**Kick-off: tracked teaching robot with arm and gripper**

A rental firm lends class sets of robots to schools and holiday clubs. It wants a small tracked robot with an arm and a gripper, which pupils program and also drive by gamepad. Units go out every week and come back knocked about. We plan 2,000 a year.

**Driving**
- Course lanes are 115 mm between kerbs 30 mm high. The chassis must turn on the spot in a 300 mm square bay with the same kerbs; leads and arm may pass above them.
- At least 0.3 m/s on a level floor, and over 5 mm cables.
- Pupils will stall both tracks against walls. That must not blow the main fuse.

**Handling**
- Payload 30 g, held 200 mm from the arm's slewing axis. Slew at least 160°.
- Pick 15 mm cubes off the floor at a point at least 100 mm ahead of the chassis. The gripper opens at least 45 mm, because pupils aim roughly.
- A held cube may change its tilt by no more than 5° as the arm moves.

**Supply and control**
- The firm's stock of protected 2.6 Ah 18650 cells, up to 18.6 x 69 mm, as a 7.4 V pack. 1.5 hours a charge at 9 W average.
- The firm's Uno R3 controllers: 68.6 x 53.3 mm, standard holes and headers.
- Its 2.4 GHz gamepad receivers with the nine-pin console plug.
- Bench adapters of 7 to 9 V, 5.5 x 2.1 mm plug.

**General**
- At most 800 g ready to run.
- Dry indoor use, with floor dust.
- The firm's own staff repair the units: any arm part must come off singly with hand tools, without glue or heat.
- Cost at most €75 a unit, assembled, with tooling written off over three years.

Processes and suppliers are open.

**Design reasoning**

## What the brief asks of the machine

The hardest turn is on the spot. With 700 g on 147 mm of track and a friction of 0.8, the scrubbing moment is 0.8 x 6.9 N x 147 mm / 4 = 0.20 N m. Over tracks 85 mm apart that is 2.4 N a track, or 0.035 N m at a 14.5 mm sprocket.

The arm must hold 30 g at 200 mm from the slewing axis. I estimate the claw at 32 g, the forearm at 15 g and the upper arm at 22 g.

## Choices that set the layout

| Question | Chosen | Rejected, and why |
|---|---|---|
| Arm drive | Shoulder and elbow servos in the turret, with rods to elbow and claw | A servo at each joint: the shoulder needs about 0.12 N m before the added servos' own weight, all of a 9 g servo's rating, and levelling needs a fifth servo |
| Arm parts | 2 and 3 mm sheet, laser-cut | Moulded: a tool for nearly every shape, at 2,000 a year |
| Track motors | Lengthwise, with crown gears | End to end across the hull: two 27 mm cans take 54 mm, and the lower hull has 53 mm inside |
| Cell holders | Stacked at the rear | Side by side they take 82 mm in a 66 mm hull; end to end they leave the turning bay |

The arm stands at the front, 27 mm behind the sprockets' axis, and the cells lie at the back. Reaching 200 mm ahead, arm and payload pull about 14 kg mm over the front road wheel. The two cells hold 92 g x 150 mm = 14 kg mm, and the 270 g chassis about 20 more.

## An arm that never sees its full reach

Both links are 80 mm. A 35 mm crank and an 80 mm rod turn the forearm, and two levelling rods keep the claw at a constant 7° nose down. The claw therefore only translates, and its overhang loads the rods instead of the servos.

- Shoulder, arm level: (77 g x 80 mm + 22 g x 40 mm) x g = 0.07 N m.
- Elbow: (62 g x 80 mm + 15 g x 40 mm) x g = 0.055 N m.
- Each servo is rated at 0.12 N m and peaks at 0.18.

At a stalled 0.18 N m the weakest section, the elbow crank's 7.6 mm with a 2.4 mm hole, sees at most 180 N mm / 28 mm³ = 6.4 MPa, and up to three times that at the hole's edge. Impact-modified acrylic stands about 45 in a single pull. Fatigue, and cracks from the cut threads, are still to be ruled out by an endurance test; a fall may break it.

Pivots are M3 cap screws, free in a 3.2 mm hole and cutting their thread in a 2.6 mm hole in the next plate. That saves lock nuts, but the play lets the claw tilt too far, so closer holes or bushes are still needed.

The jaws mesh with each other. A 12-tooth gear drives a sector of a 14-tooth gear under the left one, which gives about 2.2 N at each pad: 0.12 N m / (2 x 32 mm x 12/14).

## Keeping the turret upright on a servo shaft

A bought slewing bearing would cost more than the servo. The base servo's shaft carries the turret, and two PTFE glides 22.5 mm ahead of it stand 0.3 mm above the base plate. They stop the lean at 0.3 / 22.5 = 0.8°. With 30 g at the arm's full 240 mm they carry about 0.16 N m / 22.5 mm = 7 N and, with a friction of 0.1 at 24 mm radius, drag with 0.017 N m.

## Tracks for lanes and cables

A 12,000 rpm motor drives through 3.6 x 3.5 x 3.5 = 44:1. The sprocket turns at 272 rpm, which is 0.41 m/s. The rated 0.06 N m covers the turn's 0.035.

The rated torque takes about 0.54 A, and the bridges hold a stalled motor to 0.7 A. At that stall, about 0.08 N m, the track pulls 5.5 N. With an estimated 7 N of tension in each run, the 4 mm shaft sees 19.5 N x 18 mm / 6.3 mm³ = 56 MPa, which suits free-cutting stainless steel.

Twelve sprung arms carry the road wheels. Each spring is pressed 2 mm at 0.46 N/mm. Together they hold 11 N against 6.9 N of weight, but 7 N of tension in the tracks lifts the end pairs off their lower stops, and the middle eight springs hold only 7.4 N. How the hull rides, above all with the arm stretched ahead, is to be tested. The idler's axle is a crank with a 6 mm throw, set in steps of 30° to tension the loop.

## Pieces, materials and what each process asks

| Pieces | Material, process | What it asks |
|---|---|---|
| Hull | ABS, moulded | 2 mm walls; a slide each side for stubs and stops |
| Gearbox shells | ABS, moulded | Upper and lower alike, so one tool |
| Wheels, sprockets | ABS, moulded | 28,000 wheels a year; slides form groove and waist |
| Side bracket | ABS, moulded | Parted behind its face |
| Track gears, swing arms, idler axles | Acetal, moulded | Low friction on plain pins; springy split axles |
| Tracks | Natural rubber, moulded | Closed loop, stretched on |
| Output shafts | Stainless 303, turned | Flat milled, end tapped |
| Springs | Stainless 304, coiled | Closed ends |
| Deck, turret, arm, claw: 28 shapes | Impact-modified acrylic, laser-cut | Flat parts, tabs and nut slots |
| Clamp strip | ABS, laser-cut | Flat |
| Glides | PTFE, turned | Press-in peg |
| Motor shield | FR4, four layers | Uno header pattern |

Polycarbonate would be tougher than acrylic, but it chars under the laser.

Bought: four micro servos with horns, two 260-size motors, connectors, cell holders and fasteners. Controller, receiver and cells come from the firm's stock.

## Power and moving leads

The lower holder's cells feed the shield through a 5 A fuse. A 5 V, 3 A converter supplies the servos, which take 4 x 0.7 = 2.8 A if all stall. A step-up converter keeps the controller's supply at 7.5 V or more, and cells in the upper holder can serve it as a reserve.

Three servo leads drop slack from the shield to a tie on the deck, so no pull reaches their plugs. They then rise in a wrapped service loop to the turret. The base servo's lead runs under the base plate, out of the turret's sweep.

## Building and mending it

1. Screw the idler axles to the hull and close the gear train between the shells in it; add swing arms, wheels, sprockets and tracks.
2. Build the deck with its posts and base servo, and screw it down.
3. Build the turret upward from its floor; the upper arm goes in before the left side closes it.
4. Build claw and forearm aside, join them at the elbow, and add the rods.
5. Fit boards and cells, then tie the leads and slew to both ends.

Arm parts are held by screws, tabs and captive nuts. An inner plate comes out only after its neighbours.

## Check against the brief

The firm's answer on arm repair holds up the release, and so do the claw's tilt, the stops or limits that must keep the arm's links apart, the cost, the acrylic's drop test and the track motors' stall test. The new arm layout that the answer may call for is not in the model that follows.

| Target | Verdict |
|---|---|
| 115 mm lane | Met: 102.8 mm over the sprockets. Leads overhang further, above 47 mm |
| 300 mm bay | Met: the chassis sweeps a 260 mm circle |
| 0.3 m/s | Not shown under load. Nominally 0.41 at 7.4 V. Motors wound for 10,000 rpm would miss it near the end of a charge, below about 6.5 V; those for 12,000 rpm hold it down to 6.5 / 1.2 = 5.4 V, before the tracks' drag. Speed is to be measured at 6 V, and the gearing changed if it falls short |
| 5 mm cables | To be tested. A cable tie under the floor would clear 6.6 mm at rest, and 2.4 mm of wheel travel would leave 4.2. The tie therefore lies flush in a groove in the hull's floor, and the upper stops end the wheel travel at 2 mm: nose down, the hull's front edge, 184 mm ahead of the rear road wheels, keeps 8 - 2 x 184 / 147 = 5.5 mm |
| Stalled tracks | Met, even with every servo stalled too: with the cells at 6 V, 2 x 0.7 + 0.3 for the stepped-up controller + 2.8 x 5 / (0.9 x 6) for the servos = 4.3 A on 5 A. At 1.5 A a track it would be 5.9 A and could blow the fuse, so the bridges limit each track to 0.7 A, and the tracks push less than half as hard. Whether the firm's cells bear 4.3 A is to be checked |
| 30 g at 200 mm | Met on servo torque, 0.07 of 0.12 N m; the base servo's shaft, which the glides lever upward with about 5 N, is to be tested |
| Slew 160° | Met: 180° |
| Floor pick-up | Met: about 118 to 141 mm ahead of the hull |
| Opening 45 mm | Met: 52 mm at the tips; grip on a cube to be tested |
| Tilt 5° | Missed if all play adds up. Near the floor the claw's rod runs only 9 mm from the forearm's line, where 0.6 mm of play over three pivots is already 4°. The rear rod, 19 mm from the upper arm's line, adds 2°, and the turret's lean 0.8°. The pivots need closer holes or bushes, which are not in the model yet; then the tilt is to be tested |
| 1.5 h at 9 W | Met: 19.2 Wh / 9 W = 2.1 h |
| 800 g | Estimated 700 g with two cells; to be weighed. Two reserve cells make it 792 g, too close to allow before that |
| Controller, receiver, cells, adapter | Met in sizes, plugs and voltage. With the cells below about 7.3 V, or an adapter below about 7.6 V, diodes alone would leave the controller less than its rated 7 V, so a step-up converter on the shield holds 7.5 V there; the upper holder's cells are only a reserve |
| Arm repair | Partly missed: no glue or heat, but inner plates do not come off singly. To ask the firm: may their neighbours come off first? If not, the arm needs a new layout |
| €75 | Not costed; to be worked out before release, with tooling spread over 6,000 units. Laser-cut acrylic, micro servos, glides and the shared shell tool serve it |

Weak spots I accept, save where a test or change is named:
- Acrylic can crack in a fall, and its cut threads wear with each repair; how many refits they bear before a plate must be changed is to be tested. Splinters could cut a child, so the sheet is impact-modified acrylic, which costs more. It has still to pass a drop test without sharp edges.
- The floor pick-up band is narrow, so the tracks must do the aiming.
- Only the controller's code bars the few shoulder and elbow angles at which links meet. Pupils rewrite that code, so this stays open: the arm needs stops, or limits out of their reach.
- Track bearings are plain and unsealed. Their wear in floor dust is not shown: a run on a dusty floor must tell whether they need seals. The track motors have no encoders. A motor could overheat in a long stall, so each has a thermal switch in its end bell. The switch's rating is still to be chosen by a stall test, so that nothing burns a hand or softens the ABS.

design.py (build123d, millimetres) builds the pieces and their assembly, and ends with product, the parts list, where each made piece names the folder of its shop programs. Its other words: bodies: what moves as one, the first standing still; joins: how the copies of a body hold; joints: a tree, each at 0 in the pose drawn; stops: copies that meet at the end of a range; loops: pins that close a linkage; couples: gears, screws, belts and cables; springs: their two ends; cables: drawn only; order: each copy with the way it comes from, and how far; show: about six seconds of the product at work; yearly: how many are made in a year; spec: the ratings, loads, sizes and flows of such a product; drives: what moves each axis; tools: tool points with their payload. Part 1 of 3:

FILE: design.py
"""Tracked hobby robot: a moulded tank chassis, a laser-cut four-servo linkage arm and a motor shield. It faces -x; its left is -y."""
import math

from build123d import *


def polar(length, degrees):
    return Vector(length, 0).rotate(Axis.Z, degrees)


SIDES = {"left": -1, "right": 1}
UP, DOWN = (Align.CENTER, Align.CENTER, Align.MIN), (Align.CENTER, Align.CENTER, Align.MAX)
DRAFT, SHUT_OFF = 1, 3.5  # SHUT_OFF: the draft of a wall on which the mould's halves meet

# Running gear
TRACK_Y, TRACK_WIDTH, TRACK_LINKS = 42.5, 17, 71
BAND, PAD_HIGH, PAD_LONG = 1.5, 1.5, 5
NOTCH_LONG, NOTCH_DEEP = 2.7, 2.8
GUIDE_WIDE, GUIDE_HIGH = 2.2, 3
WHEEL_D, WHEEL_WIDTH, WHEEL_GROOVE, WHEEL_HUB = 25, 14, 3.4, 8
WHEEL_PITCH, WHEEL_COUNT = 29.4, 6
WHEEL_Z = WHEEL_D / 2 + BAND + PAD_HIGH
WHEEL_XS = [(k - (WHEEL_COUNT - 1) / 2) * WHEEL_PITCH for k in range(WHEEL_COUNT)]
IDLER_X, IDLER_Z = 100, 27.5
SPROCKET_X, SPROCKET_Z = -103, 24
SPROCKET_TEETH, SPROCKET_PITCH_R, SPROCKET_TIP_R, SPROCKET_ROOT_R, SPROCKET_DISC = 13, 14.5, 16.6, 12.7, 2.3
SPROCKET_ANGLE = 163  # where one tooth points
SPROCKET_SEAT, SPROCKET_RING = 2.2, 0.4  # SPROCKET_SEAT: from its middle to the face under the screw
AXLE_D, AXLE_HEAD, AXLE_SLOT, AXLE_BORE = 5.4, 6.6, 1.5, 5.7
# The loop, of 80 Shore A, is moulded shorter than its way round the wheels, and is drawn as moulded: this far into the idler and into the sprocket
IDLER_PRESS, SPROCKET_PRESS = 1.2, 0.7
# The idler's axle is a crank on a hexagon stub. Set one or two steps of 30 degrees to the rear, it stretches the loop 6 or 9 mm more
IDLER_THROW, IDLER_STUB, IDLER_STUB_LONG, IDLER_WEB = 6, 5.5, 5, 1.5

# Suspension
SWING_LENGTH, SWING_NOSE, SWING_TRAVEL = 14, 8, 8.2  # SWING_TRAVEL: in degrees, which lift a wheel by 2 mm
SWING_HIGH, SWING_NOSE_HIGH, SWING_THICK, SWING_STOP = 6, 3, 3.3, 2
STUB_D, STUB_PILOT, RUN = 6, 1.7, 0.2  # RUN: play between moulded or laser-cut faces that move
SPRING_D, SPRING_WIRE, SPRING_COILS, SPRING_FREE, SPRING_Y = 4.2, 0.35, 5, 10.5, 31

# Hull
HULL_WALL, HULL_BOTTOM, HULL_STEP, HULL_TOP = 2, 8, 27, 44.5
HULL_NARROW, HULL_WIDE = 28.5, 33  # half widths below and above the step
HULL_SIDE = [(-122.5, HULL_TOP), (-118.5, 17), (-110, HULL_BOTTOM), (88, HULL_BOTTOM), (105.5, 21), (107, 36), (94, HULL_TOP)]
HULL_ROOM = [(-120.6, HULL_TOP + 1), (-116.6, 18), (-109.1, 10), (87.3, 10), (103.6, 22.1), (105.9, HULL_TOP + 1)]
SWING_Y, HUB_Y = HULL_NARROW + RUN, TRACK_Y - WHEEL_HUB / 2 - RUN  # HUB_Y: the shoulders that the wheels run against
SPRING_FITTED = HULL_STEP - WHEEL_Z - SWING_HIGH / 2
IDLER_FACE = HULL_NARROW + IDLER_STUB_LONG + IDLER_WEB
BOSS_Y, STUD_X, DECK_SCREW_X, STUD_LONG, STUD_DEEP = 29.8, -82.5, 23, 30, 12
LEAD_NOTCH_X, BRACKET_X, BRACKET_Z, BRACKET_OUT = -57.5, -60, 29.5, 4
CRADLE_Y = 17
RIM_LUG_YS = (-20, 20)
RIBBON_D, LEAD_D, WRAP_D = 1.2, 1.4, 6

# Gearbox; x from the output shaft, y from the middle
MODULE, MOTOR_TEETH, CROWN_TEETH, PINION_TEETH, GEAR_TEETH = 0.5, 10, 36, 12, 42
SHIFT, BACKLASH = 0.3, 0.12
CENTRES = MODULE * (PINION_TEETH + GEAR_TEETH) / 2
MOTOR_D, MOTOR_LONG, MOTOR_X, MOTOR_Y, MOTOR_SHAFT, MOTOR_PINION_LONG = 23.8, 27, 43, 12.2, 8.8, 5
MOTOR_KEY = 3  # a lug on the end bell, which keeps the motor from turning
BAY_IN, BAY_OUT, SHELL_WALL, SHELL_DEEP, SHELL_FLANGE, SHELL_HALF = 6, 18.5, 1.7, 13.8, 2.4, 24.5
HUB_IN, HUB_OUT = BAY_IN + RUN, BAY_OUT - RUN
SECOND_END = BAY_OUT - 0.5  # the second gear leaves room for the vestige of its gate
SECOND_Y, OUTPUT_Y, GEAR_WIDE, OUTPUT_WIDE = 10.6, 13.9, 2.5, 4
CROWN_PITCH = MOTOR_Y - MODULE * MOTOR_TEETH / 2
CROWN_ROOT, CROWN_DISC = CROWN_PITCH - 0.7, 1.5
SHELL_SCREW_XS = (-6, 34, 76.5)
PIN_D, PIN_LONG = 2, 40
SHAFT_D, JOURNAL_D, JOURNAL_Y, SHAFT_FLAT, FLAT_Y, SHAFT_END, SHAFT_THREAD = 4, 3, 2, 1.5, 34.3, 43.5, 6

# Laser-cut sheet and its fastenings
SHEET, SPACER_THICK, SPACER_D = 3, 2, 8
M3, M2_5, PILOT, PIVOT_HOLE, CLEAR_HOLE = 3, 2.5, 2.6, 3.2, 3.4  # M3: a tapped hole; PILOT: an M3 screw cuts its own thread in it
SLOT = SHEET + RUN
EASE = RUN / 2  # a pivot screw is eased off by this much, and is locked by the grip of the thread that it has cut in the acrylic
WASHER_D, WASHER_THICK = 9, 0.8  # ISO 7093 M3
NUT_HIGH, NUT_FLATS, NUT_IN, T_SLOT_DEEP = 2.4, 5.5, 3.2, 10

# Deck and arm base
DECK_FRONT, DECK_LONG, DECK_WIDE, DIAMOND = -117.5, 145, 95, 39
DECK_TOP = HULL_TOP + SHEET
STRIP_LONG, STRIP_WIDE, STRIP_THICK, STRIP_SLOT = 84, 14, 2, 14
BASE_X, BASE_SIZE, POST_PITCH, BASE_TOP = -76, 57, 49, 74
POSTS = [(BASE_X + i * POST_PITCH / 2, j * POST_PITCH / 2) for i in (-1, 1) for j in (-1, 1)]

# SG90 servo: z along its shaft from the seating face of its tabs, the body toward -x
SERVO_LONG, SERVO_WIDE, SERVO_MID, SERVO_BOTTOM, SERVO_TOP, SERVO_DOME = 22.5, 12, -5.35, -18.4, 4.1, 8.1
TAB_SPAN, TAB_THICK, SPLINE_D, SPLINE_TOP = 32.3, 2.5, 4.8, 11.5
LEVER_SEAT, HORN_HUB, HORN_THICK, HORN_SCREW_R, HORN_SCREW_HOLE, HORN_WEB = 8.4, 7, 1.5, 13, 2.4, 12.2
COLLAR_SCREW = 9.8

# Turret: x forward from the base axis, y to the left, z from the floor
TURRET_HALF, TURRET_BOTTOM, TURRET_FRONT, TURRET_REAR = 22.5, 76, 34, -22.5
FLOOR_Z = BASE_TOP - SHEET + LEVER_SEAT
FRONT_PLATE_X, REAR_PLATE_X, CROSS_TOP, CROSS_SCREW_Z = 27, -19, 94, 85
CROSS_TABS = [(TURRET_BOTTOM, 80), (89.5, 93)]
FLOOR_TABS = [(-10, 0), (11, 21)]
SUPPORT_TAB, SUPPORT_BRIDGE = (FLOOR_Z + SHEET, 89.5), FLOOR_Z + SHEET + 3
FLOOR_TAIL, SUPPORT_TENON = 10, (18.5, 24)
# Two PTFE glides under the floor stand GLIDE_GAP above the base plate, and take the arm's tipping moment as the horn gives
GLIDE_X, GLIDE_Y, GLIDE_D, GLIDE_ROUND, GLIDE_GAP = 22.5, 9, 6, 1.5, 0.3
GLIDE_HIGH, GLIDE_PEG, GLIDE_PEG_LONG, GLIDE_LEAD = FLOOR_Z - BASE_TOP - GLIDE_GAP, PIVOT_HOLE + 0.08, SHEET - RUN, 0.4
GLIDES = [(GLIDE_X, side * GLIDE_Y) for side in SIDES.values()]
SHOULDER = Vector(20, 106)

# Arm
LINK, CRANK, ROD_WIDE, LEVER_WIDE = 80, 35, 8, 11
REAR_PIVOT, FRONT_PIVOT = Vector(-36, 19), Vector(7.5, 14.5)  # the short sides of the levelling parallelograms
WEB_FROM, WEB_TO, WEB_TABS, WEB_TAB, WEB_SCREWS = 20, 70, (26, 63), 6, {"right": 37, "left": 47}
BRACE_AT, BRACE_WIDE, BRACE_TAB = 49.5, 10, 5
LAYER = SHEET + RUN
CRANK_Y = TURRET_HALF + SHEET - LEVER_SEAT - SHEET  # each plate's face of least y
DRIVE_ROD_Y, LEFT_FOREARM_Y, LEFT_LEVER_Y, SUPPORT_Y = (CRANK_Y - k * LAYER for k in (1, 2, 3, 4))
RIGHT_LEVER_Y = -CRANK_Y - SHEET
RIGHT_FOREARM_Y = RIGHT_LEVER_Y - LAYER
ELBOW_PLATE_Y = -TURRET_HALF - SHEET
REAR_ROD_Y, FRONT_ROD_Y = ELBOW_PLATE_Y - LAYER, ELBOW_PLATE_Y + LAYER

# Claw: x forward from the wrist, y from its middle, z from the wrist
CLAW_Y = (RIGHT_LEVER_Y + LEFT_LEVER_Y + SHEET) / 2
LUG_OUT = LEFT_LEVER_Y + SHEET - CLAW_Y
CLAW_TOP, CLAW_REAR, LUG_HALF, CLAW_DROOP = -5.5, -21, 5.5, 7  # it points down by CLAW_DROOP
LUG_FOOT, LUG_WALL = (-2, 5), 2.5  # each lug's foot stands in a closed slot of the claw plate
CLAW_SCREWS = [(x, y) for x in (13.5, -17) for y in (-9, 9)]
JAW_X, JAW_Y, JAW_LONG, JAW_WIDEST, SECTOR_SCREW = 28, 9.5, 37, 40, (10, -1)  # at JAW_WIDEST degrees the tips stand 52 apart
CLAW_MODULE, JAW_TEETH, SECTOR_TEETH, CLAW_GEAR_TEETH, CLAW_GEAR_ARM = 2, 9, 14, 12, 150
JAW_OVERTRAVEL = 5.5  # degrees at the jaws that the servo may drive on past shut: they take up the play of teeth and pivots, and press the pads together
CLAW_CENTRES = CLAW_MODULE * (SECTOR_TEETH + CLAW_GEAR_TEETH) / 2
MESH_ANGLE = math.degrees(math.asin(JAW_Y / CLAW_CENTRES))
CLAW_SERVO_X = JAW_X - polar(CLAW_CENTRES, MESH_ANGLE).X
JAW_Z = CLAW_TOP - SHEET - EASE - SPACER_THICK - SHEET
SECTOR_Z = -WASHER_THICK - SHEET  # two washers under the left jaw keep the sector clear of the right one

# Pose, in degrees
YAW, UPPER_ANGLE, FOREARM_ANGLE, JAW_OPEN = 51.5, 37, -55, 23
ELBOW = SHOULDER + polar(LINK, UPPER_ANGLE)
WRIST = ELBOW + polar(LINK, FOREARM_ANGLE)
CRANK_END = polar(CRANK, FOREARM_ANGLE + 180)

# Boards: the Arduino Uno R3 outline, holes and headers; x and y from the corner by the reset button
BOARD_X, BOARD_WIDE, BOARD_LONG, BOARD_THICK, STANDOFF, STACK = -34.2, 53.34, 68.58, 1.6, 10, 12
PITCH, HEADER_HIGH, HEADER_PIN, HEADER_HOLE = 2.54, 8.5, 0.8, 1
UNO_HOLES = [(2.54, 15.24), (17.78, 66.04), (45.72, 66.04)]
HEADERS = [(2.54, 18.8, 10), (2.54, 45.72, 8), (50.8, 27.94, 8), (50.8, 50.8, 6)]  # first pin, and number of pins
STANDOFFS = [(BOARD_X + x, y - BOARD_LONG / 2) for x, y in UNO_HOLES]
UNO_Z = DECK_TOP + STANDOFF
SHIELD_Z = UNO_Z + BOARD_THICK + STACK
UNO_JACK, SHIELD_JACK, JACK_AXIS = (45.7, -1.8), (46, 0.4), 6.5  # middle of the mouth; for a 5.5 x 2.1 barrel plug
JACK_PINS, JACK_HOLE = [(0, 13.6), (0, 7.6), (4.7, 10.6)], 2  # centre pin, sleeve and break contact
TERMINAL_PITCH, TERMINAL_HOLE = 3.5, 1.2
POWER_TERMINAL, NEAR_TERMINAL, FAR_TERMINAL = (5.2, 4), (32, 7), (37.8, 61.5)
RECEIVER_AT = (14.7, 34.8)
RECEIVER_PINS = [group * 13 + k * 4 for group in (-1, 0, 1) for k in (-1, 0, 1)]  # the nine-pin PlayStation port
SERVO_HEADER, SERVO_PLUG_LONG, EXTENSION_LONG = (11, 61.5), 14, 17
SERVO_PINS = [((i - 1.5) * PITCH, (j - 1) * PITCH) for i in range(4) for j in range(3)]

# Cell holders
HOLDER_LONG, HOLDER_WIDE, HOLDER_HIGH, HOLDER_END, HOLDER_NOTCH, RIVET_RECESS = 77, 40.8, 18.6, 1.5, 11.5, 0.4
HOLDER_X, HOLDER_Z, HOLDER_TILT = 77, 55.2, 9.5  # the middle of the face where the two meet
CELL_D, CELL_LONG, CELL_BAY, CELL_Y, RIVET_HIGH = 18.6, 69, 19.1, 9.9, 1  # protected 18650 cells in the lower holder, which takes them up to 71 long
TIE_AT, TIE_WIDE, TIE_THICK = -2.5, 2.5, 1
TIE_SINK = 1.5  # depth of the groove that takes the sloping tie flush into the hull's floor
TIE_DROP = (HOLDER_Z - HULL_BOTTOM - TIE_SINK + polar(TIE_AT + TIE_WIDE / 2, HOLDER_TILT).Y) / polar(1, HOLDER_TILT).X

# The turret's leads are tied to the deck's right edge, to the right side plate and to the rear plate, each through a hole that leaves a web
LOOP_TIE_X, SIDE_TIE_Z, REAR_TIE_Y, LEAD_TIE_WEB = -18, 98, -5, 3.6

SIDE_VIEW = Plane.XZ  # sketches in x and z
HOLDERS = Pos(HOLDER_X, 0, HOLDER_Z) * Rot(0, -HOLDER_TILT, 0)


# ---------------------------------------------------------------- outlines that several pieces share

def gear_outline(module, teeth, shift, backlash, phase=0, addendum=1):
    """Involute teeth of 20 degrees, each flank an arc; one tooth points at phase."""
    pressure = math.radians(20)
    pitch_r = module * teeth / 2
    base_r, tip_r, root_r = pitch_r * math.cos(pressure), pitch_r + module * (addendum + shift), pitch_r - module * (1.25 - shift)
    thickness = module * (math.pi / 2 + 2 * shift * math.tan(pressure)) - backlash / 2

    def half(r):
        roll = math.acos(min(base_r / r, 1))
        return math.degrees(thickness / 2 / pitch_r + math.tan(pressure) - pressure - math.tan(roll) + roll)

    radii = (max(base_r, root_r), (max(base_r, root_r) + tip_r) / 2, tip_r)
    with BuildSketch() as outline:
        with BuildLine():
            for k in range(teeth):
                middle = phase + k * 360 / teeth
                for way in (-1, 1):
                    ThreePointArc(*[polar(r, middle + way * half(r)) for r in radii])
                    if root_r < base_r:
                        Line(polar(root_r, middle + way * half(root_r)), polar(base_r, middle + way * half(base_r)))
                Line(polar(tip_r, middle - half(tip_r)), polar(tip_r, middle + half(tip_r)))
                Line(polar(root_r, middle + half(root_r)), polar(root_r, middle + 360 / teeth - half(root_r)))
        make_face()
    return outline.sketch


def bar(start, end, width):
    """A round-ended bar between two points on the x axis."""
    with Locations(((start + end) / 2, 0)):
        SlotCenterToCenter(end - start, width)


def holes(diameter, *points):
    with Locations(*points):
        Circle(diameter / 2, mode=Mode.SUBTRACT)


def patch(x0, x1, y0, y1, mode=Mode.ADD):
    with Locations(((x0 + x1) / 2, (y0 + y1) / 2)):
        Rectangle(abs(x1 - x0), abs(y1 - y0), mode=mode)


def corners(sketch, *points):
    """The sketch's corners that lie nearest to the points."""
    return [sketch.vertices().sort_by_distance(Vector(p))[0] for p in points]


def t_slot():
    """Room for an M3 screw and its captive nut, running along +x from a plate's edge."""
    with BuildSketch() as slot:
        Rectangle(T_SLOT_DEEP, PIVOT_HOLE, align=(Align.MIN, Align.CENTER))
        with Locations((NUT_IN, 0)):
            Rectangle(NUT_HIGH + RUN, NUT_FLATS + RUN, align=(Align.MIN, Align.CENTER))
    return slot.sketch


def plate(sketch, thickness=SHEET):
    with BuildPart() as part:
        extrude(sketch, amount=thickness, dir=(0, 0, 1))
    return part.part


def turned(*profile):
    """A solid of revolution about z from (radius, z) corners."""
    with BuildPart() as part:
        with BuildSketch(SIDE_VIEW):
            Polygon(*profile, align=None)
        revolve(axis=Axis.Z)
    return part.part


def across(outline, y0, y1):
    """An outline in x and z, drawn out from y0 to y1."""
    with BuildPart() as part:
        with BuildSketch(SIDE_VIEW.offset(-y0)):
            Polygon(*outline, align=None)
        extrude(amount=y1 - y0, dir=(0, 1, 0))
    return part.part


def outward(side, x, y, z):
    """A place on one side of the chassis, its z axis pointing away from the middle."""
    return Pos(x, side * y, z) * Rot(-90 * side, 0, 0)


# ---------------------------------------------------------------- chassis

def hull_body(side_view, half_section):
    """What lies within both a side view and a cross-section."""
    with BuildPart() as body:
        with BuildSketch(Plane.YZ):
            Polygon(*half_section, *[(-y, z) for y, z in reversed(half_section)], align=None)
        extrude(amount=130, both=True)
        add(across(side_view, -40, 40), mode=Mode.INTERSECT)
    return body.part


def hull_outside():
    return hull_body(HULL_SIDE, [(HULL_NARROW, HULL_BOTTOM), (HULL_NARROW, HULL_STEP - 0.05), (HULL_WIDE, HULL_STEP + 0.05), (HULL_WIDE, HULL_TOP)])


def hull_side_holes():
    """The holes that run across the side walls."""
    with BuildPart() as pins:
        for side in SIDES.values():
            with Locations([outward(side, x + SWING_LENGTH, HULL_NARROW - 2.5, WHEEL_Z) for x in WHEEL_XS]):
                Cylinder(STUB_PILOT / 2, 8, align=UP)
            with Locations(outward(side, IDLER_X, HULL_NARROW - 1, IDLER_Z - IDLER_THROW)):
                Cylinder(STUB_PILOT / 2, 8, align=UP)
        with Locations(outward(-1, BRACKET_X, HULL_WIDE + 1, BRACKET_Z)):
            Cylinder(0.55, 5.8, align=DOWN)
    return pins.part


def rim_notch(x, wide, bottom, y0=-40, y1=40):
    """A drafted notch in the hull's rim, from y0 to y1."""
    return across([(x - wide / 2, bottom), (x + wide / 2, bottom), (x + wide / 2 + 0.4, HULL_TOP + 1), (x - wide / 2 - 0.4, HULL_TOP + 1)], y0, y1)


def make_hull():
    floor, ledge = HULL_BOTTOM + HULL_WALL, HULL_STEP + HULL_WALL
    inner = HULL_NARROW - HULL_WALL
    cradle = lambda x, z: tuple((HOLDERS * Pos(x, 0, z - HOLDER_HIGH)).position)[::2]
    with BuildPart() as hull:
        add(hull_outside())
        add(hull_body(HULL_ROOM, [(inner, floor), (inner + 0.3, ledge), (HULL_WIDE - 2.1, ledge), (HULL_WIDE - 1.8, HULL_TOP + 1)]), mode=Mode.SUBTRACT)
        # Bosses for the gearbox
        with Locations([(SPROCKET_X + x, 0, floor) for x in SHELL_SCREW_XS]):
            Cone(2.7, 2.5, SPROCKET_Z - SHELL_FLANGE - floor, align=UP)
            Cone(0.75, 0.87, SPROCKET_Z - SHELL_FLANGE - floor, align=UP, mode=Mode.SUBTRACT)
        # Two lugs on the front rim
        with Locations([(HULL_SIDE[0][0] + 1, y, HULL_TOP) for y in RIM_LUG_YS]):
            Box(1.6, 3, 1.2, align=UP)
        # Sloping cradle for the cell holders, with a lip in front
        lip = -HOLDER_LONG / 2 - RUN
        for side in SIDES.values():
            with BuildSketch(Plane.YZ.offset(30)):
                with Locations((side * CRADLE_Y, floor)):
                    Trapezoid(1.6, 32, 89.45, align=(Align.CENTER, Align.MIN))
            rib = extrude(amount=80, mode=Mode.PRIVATE)
            add(rib & across([(36, floor - 1), (87, floor - 1), (93, 13), cradle(12, 0), cradle(lip, 0), cradle(lip - 0.7, 3), cradle(lip - 3, 3)], -30, 30))
        for side in SIDES.values():
            # Bosses for the deck's studs and screws
            with Locations([(x, side * BOSS_Y, ledge) for x in (STUD_X, DECK_SCREW_X)]):
                Cone(2.95, 2.8, HULL_TOP - ledge, align=UP)
            with Locations((STUD_X, side * BOSS_Y, HULL_TOP)):
                Cylinder(1.25, HULL_TOP - ledge, align=DOWN, mode=Mode.SUBTRACT)
                Cylinder(M3 / 2, STUD_DEEP + 1, align=DOWN, mode=Mode.SUBTRACT)
            with Locations((DECK_SCREW_X, side * BOSS_Y, ledge)):
                Cone(1.02, 1.17, HULL_TOP - ledge, align=UP, mode=Mode.SUBTRACT)
            # The stub for the idler's crank
            with BuildSketch(outward(side, IDLER_X, HULL_NARROW, IDLER_Z - IDLER_THROW)):
                RegularPolygon(IDLER_STUB / 2, 6, major_radius=False)
            extrude(amount=IDLER_STUB_LONG)
            # Pivot stub, two stops and a spring seat for each swing arm
            bump = (SWING_LENGTH + SWING_NOSE) * math.sin(math.radians(SWING_TRAVEL)) + SWING_NOSE_HIGH / 2 * math.cos(math.radians(SWING_TRAVEL))
            for x in WHEEL_XS:
                with Locations(outward(side, x + SWING_LENGTH, HULL_NARROW, WHEEL_Z)):
                    Cylinder(STUB_D / 2, SWING_THICK + 2 * RUN, align=UP)
                stop_x = x - SWING_NOSE + 1
                with Locations([outward(side, stop_x, HULL_NARROW, WHEEL_Z + z) for z in (-(SWING_NOSE_HIGH + SWING_STOP) / 2, bump + SWING_STOP / 2)]):
                    Box(3.4, SWING_STOP, 2.8, align=UP)
                with Locations([outward(side, x + way * (SPRING_D / 2 + 0.85), HULL_NARROW, HULL_STEP - 0.75) for way in (-1, 1)]):
                    Box(1.2, 2.5, 3, align=UP)
        with Locations(outward(-1, BRACKET_X, inner + 0.8, BRACKET_Z)):
            Cylinder(2.4, HULL_WIDE - inner - 1, align=UP)
        add(hull_side_holes(), mode=Mode.SUBTRACT)
        # The output shafts drop into slots; the deck pinches the left motor's two leads in a notch
        add(rim_notch(SPROCKET_X, 5, SPROCKET_Z - 2.6), mode=Mode.SUBTRACT)
        add(rim_notch(LEAD_NOTCH_X, 2 * LEAD_D + RUN, HULL_TOP - LEAD_D + 0.1, -40, -30), mode=Mode.SUBTRACT)
        # Notches for the heads of the two standoff screws that lie over the right rim
        add([rim_notch(x, 5.4, HULL_TOP - 3, 30) for x, _ in STANDOFFS[1:]], mode=Mode.SUBTRACT)
        # Slots for the cable tie, and a groove between them; a pad inside keeps the floor's thickness over the groove
        tie_x = (HOLDERS * Pos(TIE_AT, 0, 1 - TIE_DROP)).position.X
        add(across([(tie_x - 4, floor - 0.2), (tie_x + 4, floor - 0.2), (tie_x + 3.9, floor + TIE_SINK), (tie_x - 3.9, floor + TIE_SINK)], -24, 24))
        with Locations([(tie_x, side * (HOLDER_WIDE + TIE_THICK) / 2, HULL_BOTTOM - 1) for side in SIDES.values()]):
            Box(4.5, 2.4, HULL_WALL + TIE_SINK + 2, align=UP, mode=Mode.SUBTRACT)
        with Locations((tie_x, 0, HULL_BOTTOM - 1)):
            Box(4.5, HOLDER_WIDE + TIE_THICK + 2.4, TIE_SINK + 1, align=UP, mode=Mode.SUBTRACT)
    return hull.part


def split_axle(start):
    """A wheel's axle along z from start: two prongs whose barbs snap through the hub."""
    barb = start + WHEEL_HUB + 2 * RUN
    with BuildPart() as axle:
        with Locations((0, 0, start)):
            Cylinder(AXLE_D / 2, barb - start, align=UP)
        with Locations((0, 0, barb)):
            add(turned((0, 0), (AXLE_HEAD / 2, 0), (AXLE_HEAD / 2, 0.6), (2.5, 1.9), (1.4, 2.5), (0, 2.5)))
        with BuildSketch():
            SlotOverall(AXLE_HEAD + 0.1, AXLE_D + 0.1)
        extrude(amount=barb + 3, mode=Mode.INTERSECT)
        with Locations((0, 0, start + 0.3)):
            Box(AXLE_SLOT, 10, 15, align=UP, mode=Mode.SUBTRACT)
    return axle.part


def swing_arm_bores():
    with BuildPart() as bores:
        with Locations((SWING_LENGTH, 0, 0)):
            Cylinder((STUB_D + 0.25) / 2, SWING_THICK, align=UP)
        Cone(1.6, 1.45, TRACK_Y - WHEEL_HUB / 2 - SWING_Y - 2, align=UP)
    return bores.part


def make_swing_arm():
    """The axle along z, the pivot on +x."""
    shoulder = HUB_Y - SWING_Y
    with BuildPart() as arm:
        with BuildSketch():
            patch(-SWING_NOSE, 0, -SWING_NOSE_HIGH / 2, SWING_NOSE_HIGH / 2)
            patch(0, SWING_LENGTH, -SWING_HIGH / 2, SWING_HIGH / 2)
            with Locations((SWING_LENGTH, 0)):
                Circle(4.7)
        extrude(amount=SWING_THICK)
        Box(5.4, SWING_HIGH, 4.6, align=UP)
        with Locations((0, 0, 4.6)):
            Cylinder(3.5, shoulder - 4.6, align=UP)
        # A spring peg on each face, so that one arm serves both sides
        with Locations([Pos(0, way * SWING_HIGH / 2, SPRING_Y - SWING_Y) * Rot(-90 * way, 0, 0) for way in (-1, 1)]):
            Cone(1.6, 1.2, 2.5, align=UP)
        add(split_axle(shoulder))
        add(swing_arm_bores(), mode=Mode.SUBTRACT)
    return arm.part


def idler_axle_bores():
    """The twelve-point socket for the hull's stub, and the screw's hole."""
    with BuildPart() as bores:
        with BuildSketch():
            with Locations([Pos(IDLER_THROW, 0) * Rot(0, 0, turn) for turn in (0, 30)]):
                RegularPolygon((IDLER_STUB + RUN / 2) / 2, 6, major_radius=False)
        extrude(amount=IDLER_STUB_LONG - RUN)
        with Locations((IDLER_THROW, 0, 0)):
            Cylinder(HORN_SCREW_HOLE / 2, IDLER_FACE - SWING_Y, align=UP)
    return bores.part


def make_idler_axle():
    """The axle along z, the stub's socket on +x."""
    shoulder, back = HUB_Y - SWING_Y, HULL_WIDE + RUN - SWING_Y
    with BuildPart() as axle:
        with Locations((IDLER_THROW, 0, 0)):
            Cylinder(4.7, IDLER_FACE - SWING_Y, align=UP)
        with BuildSketch(Plane.XY.offset(back)):
            bar(0, IDLER_THROW, 7)
        extrude(amount=IDLER_FACE - SWING_Y - back)
        with Locations((0, 0, back)):
            Cylinder(3.5, shoulder - back, align=UP)
        add(split_axle(shoulder))
        add(idler_axle_bores(), mode=Mode.SUBTRACT)
    return axle.part


def make_suspension_spring():
    with BuildPart() as spring:
        Cylinder(SPRING_D / 2, SPRING_FITTED, align=UP)
        Cylinder(SPRING_D / 2 - SPRING_WIRE, SPRING_FITTED, align=UP, mode=Mode.SUBTRACT)
    return spring.part


def make_road_wheel():
    rim, face, groove, hub, bore = WHEEL_D / 2, WHEEL_WIDTH / 2, WHEEL_GROOVE / 2, WHEEL_HUB / 2, AXLE_BORE / 2
    dish = 3
    half = [(bore, hub), (4, hub), (4.1, dish), (8.6, dish), (9.8, face - 0.6), (10.9, face - 0.6), (11, face), (rim - 0.5, face),
            (rim - 0.09, face - 0.5), (rim, groove), (4.4, groove - 0.3)]
    with BuildPart() as wheel:
        add(turned(*half, *[(r, -z) for r, z in reversed(half)]))
        for way in (-1, 1):
            # Dummy bolt heads round the dish and the hub
            with Locations(Rot(90 - 90 * way, 0, 0) * Pos(0, 0, dish)):
                with PolarLocations(6.7, 12):
                    Cone(0.9, 0.6, 0.5, align=UP)
                with PolarLocations(4.4, 8, 22.5):
                    Cone(0.6, 0.45, 0.9, align=UP)
    return wheel.part


def make_sprocket():
    """Two toothed discs on a waisted hub; a tooth and the flat of the bore lie on +x."""
    face, step = TRACK_WIDTH / 2, 360 / SPROCKET_TEETH
    flat, end = FLAT_Y - TRACK_Y + RUN, SHAFT_END - TRACK_Y
    with BuildSketch() as star:
        with BuildLine():
            for k in range(SPROCKET_TEETH):
                tip = [polar(SPROCKET_TIP_R, k * step + way * 1.1) for way in (-1, 1)]
                Line(*tip)
                for way, corner in zip((-1, 1), tip):
                    Polyline(corner, polar(13.75, k * step + way * 5.2), polar(SPROCKET_ROOT_R, (k + way / 2) * step))
        make_face()
        with PolarLocations(0, SPROCKET_TEETH):
            Polygon((9.6, -1.3), (12.6, 0), (9.6, 1.3), align=None, mode=Mode.SUBTRACT)
    with BuildPart() as sprocket:
        for z in (-face, face - SPROCKET_DISC):
            with BuildSketch(Plane.XY.offset(z)):
                add(star.sketch)
            extrude(amount=SPROCKET_DISC)
        add(turned((0, -face), (8.9, -face), (8.9, SPROCKET_DISC - face), (3.8, -2), (3.8, 1), (8.9, face - SPROCKET_DISC), (8.9, face), (0, face)))
        # A raised ring round the outer dish
        with Locations((0, 0, face)):
            Cone(8.5, 8.4, SPROCKET_RING, align=UP)
        add(turned((0, SPROCKET_SEAT), (2.7, SPROCKET_SEAT), (7.2, face - 1.5), (7.3, face + SPROCKET_RING), (0, face + SPROCKET_RING)), mode=Mode.SUBTRACT)
        # Dummy bolt heads in the dish and between the teeth
        with Locations((0, 0, SPROCKET_SEAT + 1.4)):
            with PolarLocations(4.9, 8):
                Cone(0.65, 0.5, 1.6, align=UP)
        with Locations((0, 0, face)):
            with PolarLocations(9.2, SPROCKET_TEETH, step / 2):
                Cone(0.6, 0.4, 0.4, align=UP)
        # The inner dish leaves a sleeve, bored with a flat for the output shaft
        add(turned((0, flat), (3.35, flat), (3.5, -4.5), (4.4, -4.5), (7.2, 1.5 - face), (7.3, -face), (0, -face)), mode=Mode.SUBTRACT)
        with BuildSketch(Plane.XY.offset(flat)):
            Circle(SHAFT_D / 2 + 0.04)
            patch(SHAFT_FLAT + 0.04, 3, -3, 3, Mode.SUBTRACT)
        extrude(amount=end - flat, mode=Mode.SUBTRACT)
        Cylinder(1.1, TRACK_WIDTH, mode=Mode.SUBTRACT)
    return sprocket.part


def track_line(out):
    """The loop that lies this far outside the track's pitch line, anticlockwise in x and z from the top of the sprocket."""
    wheel_r = (WHEEL_D + BAND) / 2
    rounds = [(Vector(SPROCKET_X + SPROCKET_PRESS, SPROCKET_Z), SPROCKET_PITCH_R), (Vector(WHEEL_XS[0], WHEEL_Z), wheel_r), (Vector(WHEEL_XS[-1], WHEEL_Z), wheel_r),
              (Vector(IDLER_X, IDLER_Z), wheel_r - IDLER_PRESS)]
    normals = []
    for (a, ra), (b, rb) in zip(rounds, rounds[1:] + rounds[:1]):
        run = b - a
        normals.append(math.degrees(math.atan2(run.Y, run.X) - math.acos((ra - rb) / run.length)))
    edges = []
    for k, (centre, r) in enumerate(rounds):
        start, turn = normals[k - 1], (normals[k] - normals[k - 1]) % 360
        following, following_r = rounds[(k + 1) % len(rounds)]
        edges.append(Edge.make_three_point_arc(*[centre + polar(r + out, start + turn * t) for t in (0, 0.5, 1)]))
        edges.append(Edge.make_line(centre + polar(r + out, normals[k]), following + polar(following_r + out, normals[k])))
    return edges, normals[-1]


def track_stations(offset):
    """A place on the pitch line for each link, x along the track and y into the loop; offset 0 is where a sprocket tooth stands."""
    edges, start = track_line(0)
    length = sum(edge.length for edge in edges)
    first = math.radians((SPROCKET_ANGLE - start) % 360) * SPROCKET_PITCH_R
    places = []
    for k in range(TRACK_LINKS):
        along = (first + (k + offset) * length / TRACK_LINKS) % length
        for edge in edges:
            if along <= edge.length:
                way = edge.tangent_at(along / edge.length)
                places.append(Pos(edge.position_at(along / edge.length)) * Rot(0, 0, math.degrees(math.atan2(way.Y, way.X))))
                break
            along -= edge.length
    return places


def make_track():
    """Its width along z."""
    # The loop is moulded to the outline of its run; such loops are often moulded round
    loop = lambda out: Face(Wire(track_line(out)[0]))
    tread = BAND / 2 + PAD_HIGH
    gap = 2 * math.pi * SPROCKET_PITCH_R / SPROCKET_TEETH - PAD_LONG
    with BuildPart() as track:
        with BuildSketch():
            add(loop(tread))
            add(loop(-BAND / 2), mode=Mode.SUBTRACT)
            with Locations(track_stations(0)):
                Polygon((-gap / 2, -BAND / 2), (-gap / 2 - 0.6, -tread - 0.5), (gap / 2 + 0.6, -tread - 0.5), (gap / 2, -BAND / 2), align=None, mode=Mode.SUBTRACT)
        extrude(amount=TRACK_WIDTH / 2, both=True)
        # Notches in both edges take the sprocket's teeth
        with Locations([place * Pos(0, -0.5, way * TRACK_WIDTH / 2) for place in track_stations(0) for way in (-1, 1)]):
            Box(NOTCH_LONG, 4.5, 2 * NOTCH_DEEP, mode=Mode.SUBTRACT)
        # Two hollows in each pad
        with Locations([place * Pos(0, -tread, way * 3.9) for place in track_stations(0.5) for way in (-1, 1)]):
            Box(2.4, 1, 6, mode=Mode.SUBTRACT)
        # Guide teeth
        with BuildSketch():
            with Locations(track_stations(0.5)):
                Polygon((-1.7, 0), (1.7, 0), (0.7, BAND / 2 + GUIDE_HIGH), (-0.7, BAND / 2 + GUIDE_HIGH), align=None)
        extrude(amount=GUIDE_WIDE / 2, both=True)
    return track.part


def make_side_bracket():
    """A small angle on the hull's left wall; z = 0 lies on the wall, y is up."""
    with BuildPart() as bracket:
        with Locations((0, -0.5, BRACKET_OUT)):
            Box(4.6, 8, 1.5, align=DOWN)
        with Locations((0, 2.75, 0)):
            Box(4.6, 1.5, BRACKET_OUT, align=UP)
        Cylinder(2.1, BRACKET_OUT, align=UP)
        Cylinder(0.8, BRACKET_OUT, align=UP, mode=Mode.SUBTRACT)
    return bracket.part


# ---------------------------------------------------------------- gearbox

def tub(x0, x1, y0, y1, deep, nose=0, rear_draft=DRAFT):
    """A drafted box that hangs from z = 0, its front lower edge bevelled by nose."""
    lean, rear_lean = (math.tan(math.radians(angle)) for angle in (DRAFT, rear_draft))
    with BuildPart() as box:
        for z, cut in [(0, 0), *([(deep - nose, 0)] if nose else []), (deep, nose)]:
            with BuildSketch(Plane.XY.offset(-z)):
                patch(x0 + z * lean + cut, x1 - z * rear_lean, min(y0, y1) + z * lean, max(y0, y1) - z * lean)
        loft(ruled=True)
    return box.part


def shell_bays(wall):
    """The two gear bays and the motor bay: their outsides with wall, their rooms without."""
    front, bulkhead, rear = -11.7, MOTOR_X - 0.3, MOTOR_X + MOTOR_LONG + 0.3
    deep, half = SHELL_DEEP - SHELL_WALL + wall, MOTOR_Y + MOTOR_D / 2 + 0.3
    gears = [tub(front - wall, bulkhead - SHELL_WALL + wall, side * (BAY_IN - wall), side * (BAY_OUT + wall), deep, 6.6 + wall * 0.6) for side in SIDES.values()]
    return [*gears, tub(bulkhead - wall, rear + 1.3 * wall, -half - wall, half + wall, deep, rear_draft=SHUT_OFF if wall else DRAFT)]


def shell_body():
    """The bays' outsides, with the flange, the rear screw's tab and a boss under each bearing of the output shafts."""
    with BuildPart() as body:
        add(shell_bays(SHELL_WALL))
        with BuildSketch():
            patch(-11, MOTOR_X - 1, -SHELL_HALF, SHELL_HALF)
            bar(MOTOR_X + MOTOR_LONG + 1, SHELL_SCREW_XS[-1], 3.6)
            with Locations((SHELL_SCREW_XS[-1], 0)):
                Circle(3.2)
        extrude(amount=-SHELL_FLANGE)
        for d, y0, y1 in ((JOURNAL_D, -BAY_IN, BAY_IN), (SHAFT_D, BAY_OUT, SHELL_HALF), (SHAFT_D, -SHELL_HALF, -BAY_OUT)):
            with BuildSketch(SIDE_VIEW.offset(-y0)):
                Circle((d + RUN) / 2 + SHELL_WALL)
                patch(-2 * d, 2 * d, 0, 2 * d, Mode.SUBTRACT)
            extrude(amount=y1 - y0, dir=(0, 1, 0))
    return body.part


def make_gearbox_shell():
    """Upper and lower shell are alike; z = 0 is where they meet, the output shafts lie on y."""
    peg_x, peg_y = 20, BAY_OUT + 3.4
    with BuildPart() as shell:
        add(shell_body())
        add(shell_bays(0), mode=Mode.SUBTRACT)
        # Two ribs cradle the motors
        for x in (MOTOR_X + 7, MOTOR_X + MOTOR_LONG - 7):
            with BuildSketch(SIDE_VIEW):
                with Locations((x, 0.5 - SHELL_DEEP)):
                    Trapezoid(1.3, 8, 89.3, align=(Align.CENTER, Align.MIN))
            extrude(amount=MOTOR_Y + MOTOR_D / 2 + 0.8, both=True)
        for side in SIDES.values():
            with Locations(Pos(MOTOR_X, side * MOTOR_Y, 0) * Rot(0, 90, 0)):
                Cylinder(MOTOR_D / 2, MOTOR_LONG, align=UP, mode=Mode.SUBTRACT)
                Cylinder(3.15, 6, mode=Mode.SUBTRACT)
                Cylinder(MOTOR_D / 2 - 1.6, MOTOR_LONG + 2.6, align=UP, mode=Mode.SUBTRACT)
            # A vent between the ribs, and the slot for the motor's lug
            with Locations((MOTOR_X + MOTOR_LONG / 2, side * MOTOR_Y, -SHELL_DEEP)):
                Box(10, 9, 2 * SHELL_WALL + 1, mode=Mode.SUBTRACT)
            with Locations((MOTOR_X + MOTOR_LONG + 1.25, side * MOTOR_Y, 0)):
                Box(2.7, MOTOR_KEY + RUN, MOTOR_D, mode=Mode.SUBTRACT)
            with Locations(outward(side, 0, JOURNAL_Y - RUN, 0)):
                Cylinder((JOURNAL_D + RUN) / 2, BAY_IN, align=UP, mode=Mode.SUBTRACT)
            with Locations(outward(side, 0, BAY_OUT - 1, 0)):
                Cylinder((SHAFT_D + RUN) / 2, 10, align=UP, mode=Mode.SUBTRACT)
        with Locations([Pos(k * CENTRES, 0, 0) * Rot(90, 0, 0) for k in (1, 2)]):
            Cylinder(PIN_D / 2 + 0.02, PIN_LONG + 2 * RUN, mode=Mode.SUBTRACT)
        with Locations([(x, 0, 0) for x in SHELL_SCREW_XS]):
            Cylinder(1.25, 2 * SHELL_FLANGE, mode=Mode.SUBTRACT)
        # A peg on one side finds the other shell's hole
        with Locations((peg_x, peg_y, 0)):
            Cone(1, 0.85, 2, align=UP)
        with Locations((peg_x, -peg_y, 0)):
            Cylinder(1.08, 2 * SHELL_FLANGE, mode=Mode.SUBTRACT)
    return shell.part


def spur(teeth, z0, z1):
    """A wheel or a pinion of the track drive between two heights; a pinion has a tooth on +x, a wheel a gap."""
    wheel = teeth == GEAR_TEETH
    shift, addendum = {MOTOR_TEETH: (0.2, 0.9), PINION_TEETH: (SHIFT, 1), GEAR_TEETH: (-SHIFT, 1)}[teeth]
    with BuildPart() as gear:
        with BuildSketch(Plane.XY.offset(z0)):
            add(gear_outline(MODULE, teeth, shift, BACKLASH, 180 / teeth * wheel, addendum))
        extrude(amount=z1 - z0)
    return gear.part


def gear_hub(end=HUB_OUT):
    """The sleeve on which a free gear turns, from wall to wall of its bay."""
    return turned((PIN_D / 2 + 0.1, HUB_IN), (2.1, HUB_IN), (2.2, SECOND_Y + 1), (2.1, end), (PIN_D / 2 + 0.1, end))


def make_motor_pinion():
    with BuildPart() as pinion:
        add(spur(MOTOR_TEETH, 0, MOTOR_PINION_LONG))
        Cylinder(PIN_D / 2 - 0.025, MOTOR_PINION_LONG, align=UP, mode=Mode.SUBTRACT)
    return pinion.part


def make_crown_gear():
    """z is the distance from the middle of the gearbox, as in the other gears."""
    pitch_r = MODULE * CROWN_TEETH / 2
    with BuildPart() as tooth:
        with BuildSketch(Plane.YZ.offset(pitch_r - 0.4)):
            Polygon((-0.5, CROWN_ROOT), (0.5, CROWN_ROOT), (0.14, CROWN_PITCH + 0.4), (-0.14, CROWN_PITCH + 0.4), align=None)
        extrude(amount=1.2)
    with BuildPart() as gear:
        with Locations((0, 0, CROWN_ROOT)):
            Cylinder(pitch_r + 0.95, CROWN_DISC, align=DOWN)
        with PolarLocations(0, CROWN_TEETH):
            add(tooth.part)
        add(spur(PINION_TEETH, CROWN_ROOT, SECOND_Y + GEAR_WIDE + 0.4))
        Cylinder(PIN_D / 2 + 0.5, HUB_OUT, align=UP, mode=Mode.SUBTRACT)
        add(gear_hub())
    return gear.part


def make_second_gear():
    with BuildPart() as gear:
        add(spur(GEAR_TEETH, SECOND_Y, SECOND_Y + GEAR_WIDE))
        add(spur(PINION_TEETH, SECOND_Y + GEAR_WIDE, SECOND_END))
        Cylinder(PIN_D / 2 + 0.5, HUB_OUT, align=UP, mode=Mode.SUBTRACT)
        add(gear_hub(SECOND_END))
    return gear.part


def make_output_gear():
    with BuildPart() as gear:
        add(spur(GEAR_TEETH, OUTPUT_Y, OUTPUT_Y + OUTPUT_WIDE))
        with Locations((0, 0, OUTPUT_Y)):
            Cylinder(4, HUB_OUT - OUTPUT_Y, align=UP)
        Cylinder(SHAFT_D / 2 - 0.045, HUB_OUT, align=UP, mode=Mode.SUBTRACT)
    return gear.part


def make_output_shaft():
    """Knurled under the output gear; the flat lies on +x, and the end is tapped M2."""
    r, journal = SHAFT_D / 2, JOURNAL_D / 2
    with BuildPart() as shaft:
        add(turned((0, JOURNAL_Y), (journal - 0.3, JOURNAL_Y), (journal, JOURNAL_Y + 0.3), (journal, HUB_IN), (r - 0.2, HUB_IN), (r, HUB_IN + 0.2),
                   (r, SHAFT_END - 0.3), (r - 0.3, SHAFT_END), (0, SHAFT_END)))
        with Locations((SHAFT_FLAT, 0, FLAT_Y)):
            Box(1, SHAFT_D, SHAFT_END - FLAT_Y, align=(Align.MIN, Align.CENTER, Align.MIN), mode=Mode.SUBTRACT)
        with Locations((0, 0, SHAFT_END)):
            add(turned((0, 0), (1, 0), (1, -SHAFT_THREAD), (0.8, -SHAFT_THREAD), (0.8, -SHAFT_THREAD - 1.5), (0, -SHAFT_THREAD - 2)), mode=Mode.SUBTRACT)
    return shaft.part


# ---------------------------------------------------------------- deck and arm base

def make_deck():
    with BuildSketch() as deck:
        with Locations((DECK_FRONT + DECK_LONG / 2, 0)):
            RectangleRounded(DECK_LONG, DECK_WIDE, 8)
        with Locations((BASE_X, 0)):
            RectangleRounded(DIAMOND * math.sqrt(2) + 1, DIAMOND * math.sqrt(2) + 1, 2, rotation=45, mode=Mode.SUBTRACT)
        holes(CLEAR_HOLE, *POSTS)
        holes(CLEAR_HOLE, *[(DECK_SCREW_X, side * BOSS_Y) for side in SIDES.values()])
        holes(M2_5 + 2 * RUN, *STANDOFFS)
        holes(PIVOT_HOLE, (LOOP_TIE_X, DECK_WIDE / 2 - WRAP_D - TIE_THICK))
    return plate(deck.sketch)


def make_clamp_strip():
    with BuildSketch() as strip:
        RectangleRounded(STRIP_WIDE, STRIP_LONG, 6)
        holes(2, *[(i * 4.2, k * 4.6) for i in (-1, 0, 1) for k in range(-8, 9) if abs(k) < (9 if i else 5)])
        with Locations([(0, side * BOSS_Y) for side in SIDES.values()]):
            RectangleRounded(PIVOT_HOLE, STRIP_SLOT, 0.5, mode=Mode.SUBTRACT)
    return plate(strip.sketch, STRIP_THICK)


def servo_window(x=0, y=0):
    """Room for an SG90's body, its shaft at x, y."""
    with Locations((x + SERVO_MID, y)):
        RectangleRounded(SERVO_LONG + 0.4, SERVO_WIDE + 0.3, 0.4, mode=Mode.SUBTRACT)


def make_base_plate():
    with BuildSketch() as base:
        RectangleRounded(BASE_SIZE, BASE_SIZE, 4)
        servo_window()
        holes(M3, *[(x - BASE_X, y) for x, y in POSTS])
        holes(PILOT, (SERVO_MID, COLLAR_SCREW), (SERVO_MID, -COLLAR_SCREW))
    return plate(base.sketch)


def make_servo_collar():
    with BuildSketch() as collar:
        with Locations((SERVO_MID, 0)):
            RectangleRounded(37, 27.6, 3)
        servo_window()
        patch(5, 8.2, -2.2, 2.2, Mode.SUBTRACT)  # lets the lead through
        holes(CLEAR_HOLE, (SERVO_MID, COLLAR_SCREW), (SERVO_MID, -COLLAR_SCREW))
    return plate(collar.sketch)


# ---------------------------------------------------------------- turret

def horn_holes():
    """For the hub and the two screws of a servo horn."""
    holes(HORN_HUB + RUN, (0, 0))
    holes(HORN_SCREW_HOLE, (HORN_SCREW_R, 0), (-HORN_SCREW_R, 0))


def make_turret_floor():
    """The horn's screws lie fore and aft, against the arm's tipping moment."""
    with BuildSketch() as floor:
        patch(REAR_PLATE_X + LAYER + RUN, FRONT_PLATE_X - 2 * RUN, -TURRET_HALF + RUN / 2, TURRET_HALF - RUN / 2)
        for x0, x1 in FLOOR_TABS:
            patch(x0, x1, -TURRET_HALF - SHEET, TURRET_HALF + SHEET)
        patch(REAR_PLATE_X, 0, -FLOOR_TAIL / 2, FLOOR_TAIL / 2)
        patch(SUPPORT_TENON[0] - RUN / 2, SUPPORT_TENON[1] + RUN / 2, SUPPORT_Y - RUN / 2, SUPPORT_Y + SHEET + RUN / 2, Mode.SUBTRACT)
        horn_holes()
        holes(PIVOT_HOLE, *GLIDES)
    return plate(floor.sketch)


def make_turret_glide():
    """Its shoulder lies on z = 0, under the floor; the peg is pushed into the floor, and the base plate keeps it from dropping out."""
    with BuildPart() as glide:
        Cylinder(GLIDE_D / 2, GLIDE_HIGH, align=DOWN)
        fillet(glide.edges().group_by(Axis.Z)[0], GLIDE_ROUND)
        Cylinder(GLIDE_PEG / 2, GLIDE_PEG_LONG, align=UP)
        chamfer(glide.edges().group_by(Axis.Z)[-1], GLIDE_LEAD)
    return glide.part


def side_plate(top):
    """A side of the turret, drawn in x and z, under the given top edge."""
    with BuildSketch() as side:
        outline = [(TURRET_REAR, TURRET_BOTTOM), (TURRET_FRONT, TURRET_BOTTOM), *top]
        Polygon(*outline, align=None)
        fillet(side.vertices(), 2)
        servo_window(SHOULDER.X, SHOULDER.Y)
        holes(PILOT, *[SHOULDER + (SERVO_MID, way * COLLAR_SCREW) for way in (-1, 1)])
        for x0, x1 in FLOOR_TABS:
            patch(x0 - RUN / 2, x1 + RUN / 2, FLOOR_Z, FLOOR_Z + SLOT, Mode.SUBTRACT)
        for x in (FRONT_PLATE_X, REAR_PLATE_X):
            holes(CLEAR_HOLE, (x + SHEET / 2, CROSS_SCREW_Z))
            for z0, z1 in CROSS_TABS:
                patch(x - RUN / 2, x + SHEET + RUN / 2, z0 - RUN / 2, z1 + RUN / 2, Mode.SUBTRACT)
    return side.sketch

def make_left_side_plate():
    return plate(side_plate([(TURRET_FRONT, 120), (TURRET_REAR, 122.5)]))


def make_right_side_plate():
    with BuildSketch() as side:
        add(side_plate([(TURRET_FRONT, 120), (TURRET_REAR + 4, 130), (TURRET_REAR, 121)]))
        holes(PILOT, SHOULDER + REAR_PIVOT)
        holes(PIVOT_HOLE, (TURRET_REAR + LEAD_TIE_WEB + TIE_THICK, SIDE_TIE_Z))
    return plate(side.sketch)


def cross_plate(slot_bottom):
    """A plate between the turret's sides, drawn in y and z, with a slot for the inner support."""
    with BuildSketch() as cross:
        patch(-TURRET_HALF, TURRET_HALF, TURRET_BOTTOM, CROSS_TOP)
        for z0, z1 in CROSS_TABS:
            patch(-TURRET_HALF - SHEET, TURRET_HALF + SHEET, z0, z1)
        with Locations([Pos(-way * TURRET_HALF, CROSS_SCREW_Z) * Rot(0, 0, 90 - 90 * way) for way in (-1, 1)]):
            add(t_slot(), mode=Mode.SUBTRACT)
        patch(SUPPORT_Y - RUN / 2, SUPPORT_Y + SHEET + RUN / 2, slot_bottom - RUN / 2, SUPPORT_TAB[1] + RUN / 2, Mode.SUBTRACT)
    return cross.sketch


def make_front_plate():
    with BuildSketch() as front:
        add(cross_plate(SUPPORT_TAB[0]))
        # Scoops that the crank and the right lever swing through
        with Locations([(way * (CRANK_Y + 1.7), CROSS_TOP + 0.2) for way in (-1, 1)]):
            SlotOverall(13.2, 8, mode=Mode.SUBTRACT)
        for way in (-1, 1):
            patch(way * CRANK_Y, way * (TURRET_HALF + 1), CROSS_TABS[1][1], CROSS_TOP + 1, Mode.SUBTRACT)
    return plate(front.sketch)


def make_rear_plate():
    with BuildSketch() as rear:
        add(cross_plate(SUPPORT_BRIDGE))
        patch(-(FLOOR_TAIL + RUN) / 2, (FLOOR_TAIL + RUN) / 2, FLOOR_Z, FLOOR_Z + SLOT, Mode.SUBTRACT)
        holes(PIVOT_HOLE, (REAR_TIE_Y, CROSS_TOP - LEAD_TIE_WEB - TIE_THICK))
    return plate(rear.sketch)


def make_inner_support():
    """Carries the left lever's pivot, bridges the base horn and stands with a tenon in the floor."""
    foot, rear, boss = FLOOR_Z + SHEET, REAR_PLATE_X + SHEET, FRONT_PLATE_X - SHOULDER.X
    with BuildSketch() as support:
        with BuildLine():
            neck = SHOULDER + polar(boss, 160)
            Polyline((rear, CROSS_TOP), (rear, foot), (FRONT_PLATE_X, foot), SHOULDER + (boss, 0))
            ThreePointArc(SHOULDER + (boss, 0), SHOULDER + (0, boss), neck)
            ThreePointArc(neck, (0, 97), (rear, CROSS_TOP))
        make_face()
        patch(REAR_PLATE_X, FRONT_PLATE_X + SHEET, *SUPPORT_TAB)
        patch(REAR_PLATE_X, SUPPORT_TENON[0] - 2, FLOOR_Z, SUPPORT_BRIDGE, Mode.SUBTRACT)
        patch(*SUPPORT_TENON, FLOOR_Z, foot)
        holes(PILOT, SHOULDER)
    return plate(support.sketch)


# ---------------------------------------------------------------- arm; each lever lies along x from its pivot nearer the base

def web_slots(side):
    with Locations([(x, 0) for x in WEB_TABS]):
        Rectangle(WEB_TAB + RUN, SLOT, mode=Mode.SUBTRACT)
    holes(CLEAR_HOLE, (WEB_SCREWS[side], 0))
    holes(PILOT, (LINK, 0))


def make_right_upper_lever():
    with BuildSketch() as lever:
        bar(0, LINK, LEVER_WIDE)
        bar(-HORN_SCREW_R, 0, ROD_WIDE)
        Circle(7)
        horn_holes()
        web_slots("right")
    return plate(lever.sketch)


def make_left_upper_lever():
    with BuildSketch() as lever:
        bar(0, LINK, LEVER_WIDE)
        Circle(7)
        holes(PIVOT_HOLE, (0, 0))
        web_slots("left")
    return plate(lever.sketch)


def make_upper_arm_web():
    right, left = RIGHT_LEVER_Y + SHEET, LEFT_LEVER_Y
    with BuildSketch() as web:
        patch(WEB_FROM, WEB_TO, right, left)
        for x in WEB_TABS:
            patch(x - WEB_TAB / 2, x + WEB_TAB / 2, right - SHEET, left + SHEET)
        with Locations(Pos(WEB_SCREWS["right"], right) * Rot(0, 0, 90), Pos(WEB_SCREWS["left"], left) * Rot(0, 0, -90)):
            add(t_slot(), mode=Mode.SUBTRACT)
        with Locations([(x, (right + left) / 2) for x in (28, 57)]):
            RectangleRounded(4, 9, 1, mode=Mode.SUBTRACT)
    return plate(web.sketch)


def make_elbow_crank():
    with BuildSketch() as crank:
        bar(-HORN_SCREW_R, CRANK, ROD_WIDE - 0.4)
        Circle(6.5)
        fillet([v for v in crank.vertices() if abs(v.X) < 7 and abs(v.Y) > 1], 4)
        horn_holes()
        holes(PIVOT_HOLE, (CRANK, 0))
    return plate(crank.sketch)


def rod(first_hole):
    with BuildSketch() as outline:
        bar(0, LINK, ROD_WIDE)
        holes(first_hole, (0, 0))
        holes(PIVOT_HOLE, (LINK, 0))
    return plate(outline.sketch)


def make_drive_rod():
    return rod(PILOT)


def make_levelling_rod():
    return rod(PIVOT_HOLE)


def make_elbow_plate():
    """Three bosses joined by hollow arcs."""
    bosses = [(Vector(0, 0), 6), (FRONT_PIVOT, 4.2), (REAR_PIVOT, 4.2)]
    hollows = (40, 75, 60)
    touches = []
    with BuildSketch() as outline:
        with BuildLine():
            for (a, ra), (b, rb), r in zip(bosses, bosses[1:] + bosses[:1], hollows):
                span = (b - a).length
                lean = math.degrees(math.acos(((ra + r) ** 2 + span ** 2 - (rb + r) ** 2) / (2 * (ra + r) * span)))
                centre = a + (b - a).normalized().rotate(Axis.Z, -lean) * (ra + r)
                ends = [centre + (p - centre).normalized() * r for p in (a, (a + b) / 2, b)]
                ThreePointArc(*ends)
                touches.append(ends)
            for k, (centre, r) in enumerate(bosses):
                away = centre - sum((c for c, _ in bosses), Vector()) / 3
                ThreePointArc(touches[k - 1][2], centre + away.normalized() * r, touches[k][0])
        make_face()
        holes(PIVOT_HOLE, (0, 0))
        holes(PILOT, FRONT_PIVOT, REAR_PIVOT)
    return plate(outline.sketch)


def forearm(tail):
    """The lever with the tail has a boss at the elbow; the other is plain, so that the levelling rod passes it."""
    with BuildSketch() as lever:
        bar(-tail, LINK, ROD_WIDE)
        if tail:
            Circle(6)
            fillet([v for v in lever.vertices() if abs(v.X) < 6 and abs(v.Y) > 1], 4)
        holes(PIVOT_HOLE, (0, 0), (LINK, 0))
        with Locations((BRACE_AT, 0)):
            Rectangle(BRACE_TAB + RUN, SLOT, mode=Mode.SUBTRACT)
    return lever.sketch


def make_left_forearm_lever():
    with BuildSketch() as lever:
        add(forearm(CRANK))
        holes(PILOT, (-CRANK, 0))
    return plate(lever.sketch)


def make_right_forearm_lever():
    return plate(forearm(0))


def make_forearm_brace():
    """Captive by its tabs between the forearm levers."""
    half, tab = LUG_OUT + RUN, BRACE_TAB / 2
    with BuildSketch() as brace:
        Rectangle(BRACE_WIDE, 2 * half)
        patch(-tab, tab, -half - SHEET, half + SHEET)
        chamfer([v for v in brace.vertices() if abs(v.Y) > half + 1], 0.4)
        RectangleRounded(4.4, 8, 0.8, mode=Mode.SUBTRACT)
    return plate(brace.sketch)


def make_spacer():
    with BuildSketch() as spacer:
        Circle(SPACER_D / 2)
        holes(PIVOT_HOLE, (0, 0))
    return plate(spacer.sketch, SPACER_THICK)


# ---------------------------------------------------------------- claw

def lug_slots(x0, x1):
    for way in (-1, 1):
        patch(x0 - RUN / 2, x1 + RUN / 2, way * (LUG_OUT - SHEET - RUN / 2), way * (LUG_OUT + RUN / 2), Mode.SUBTRACT)
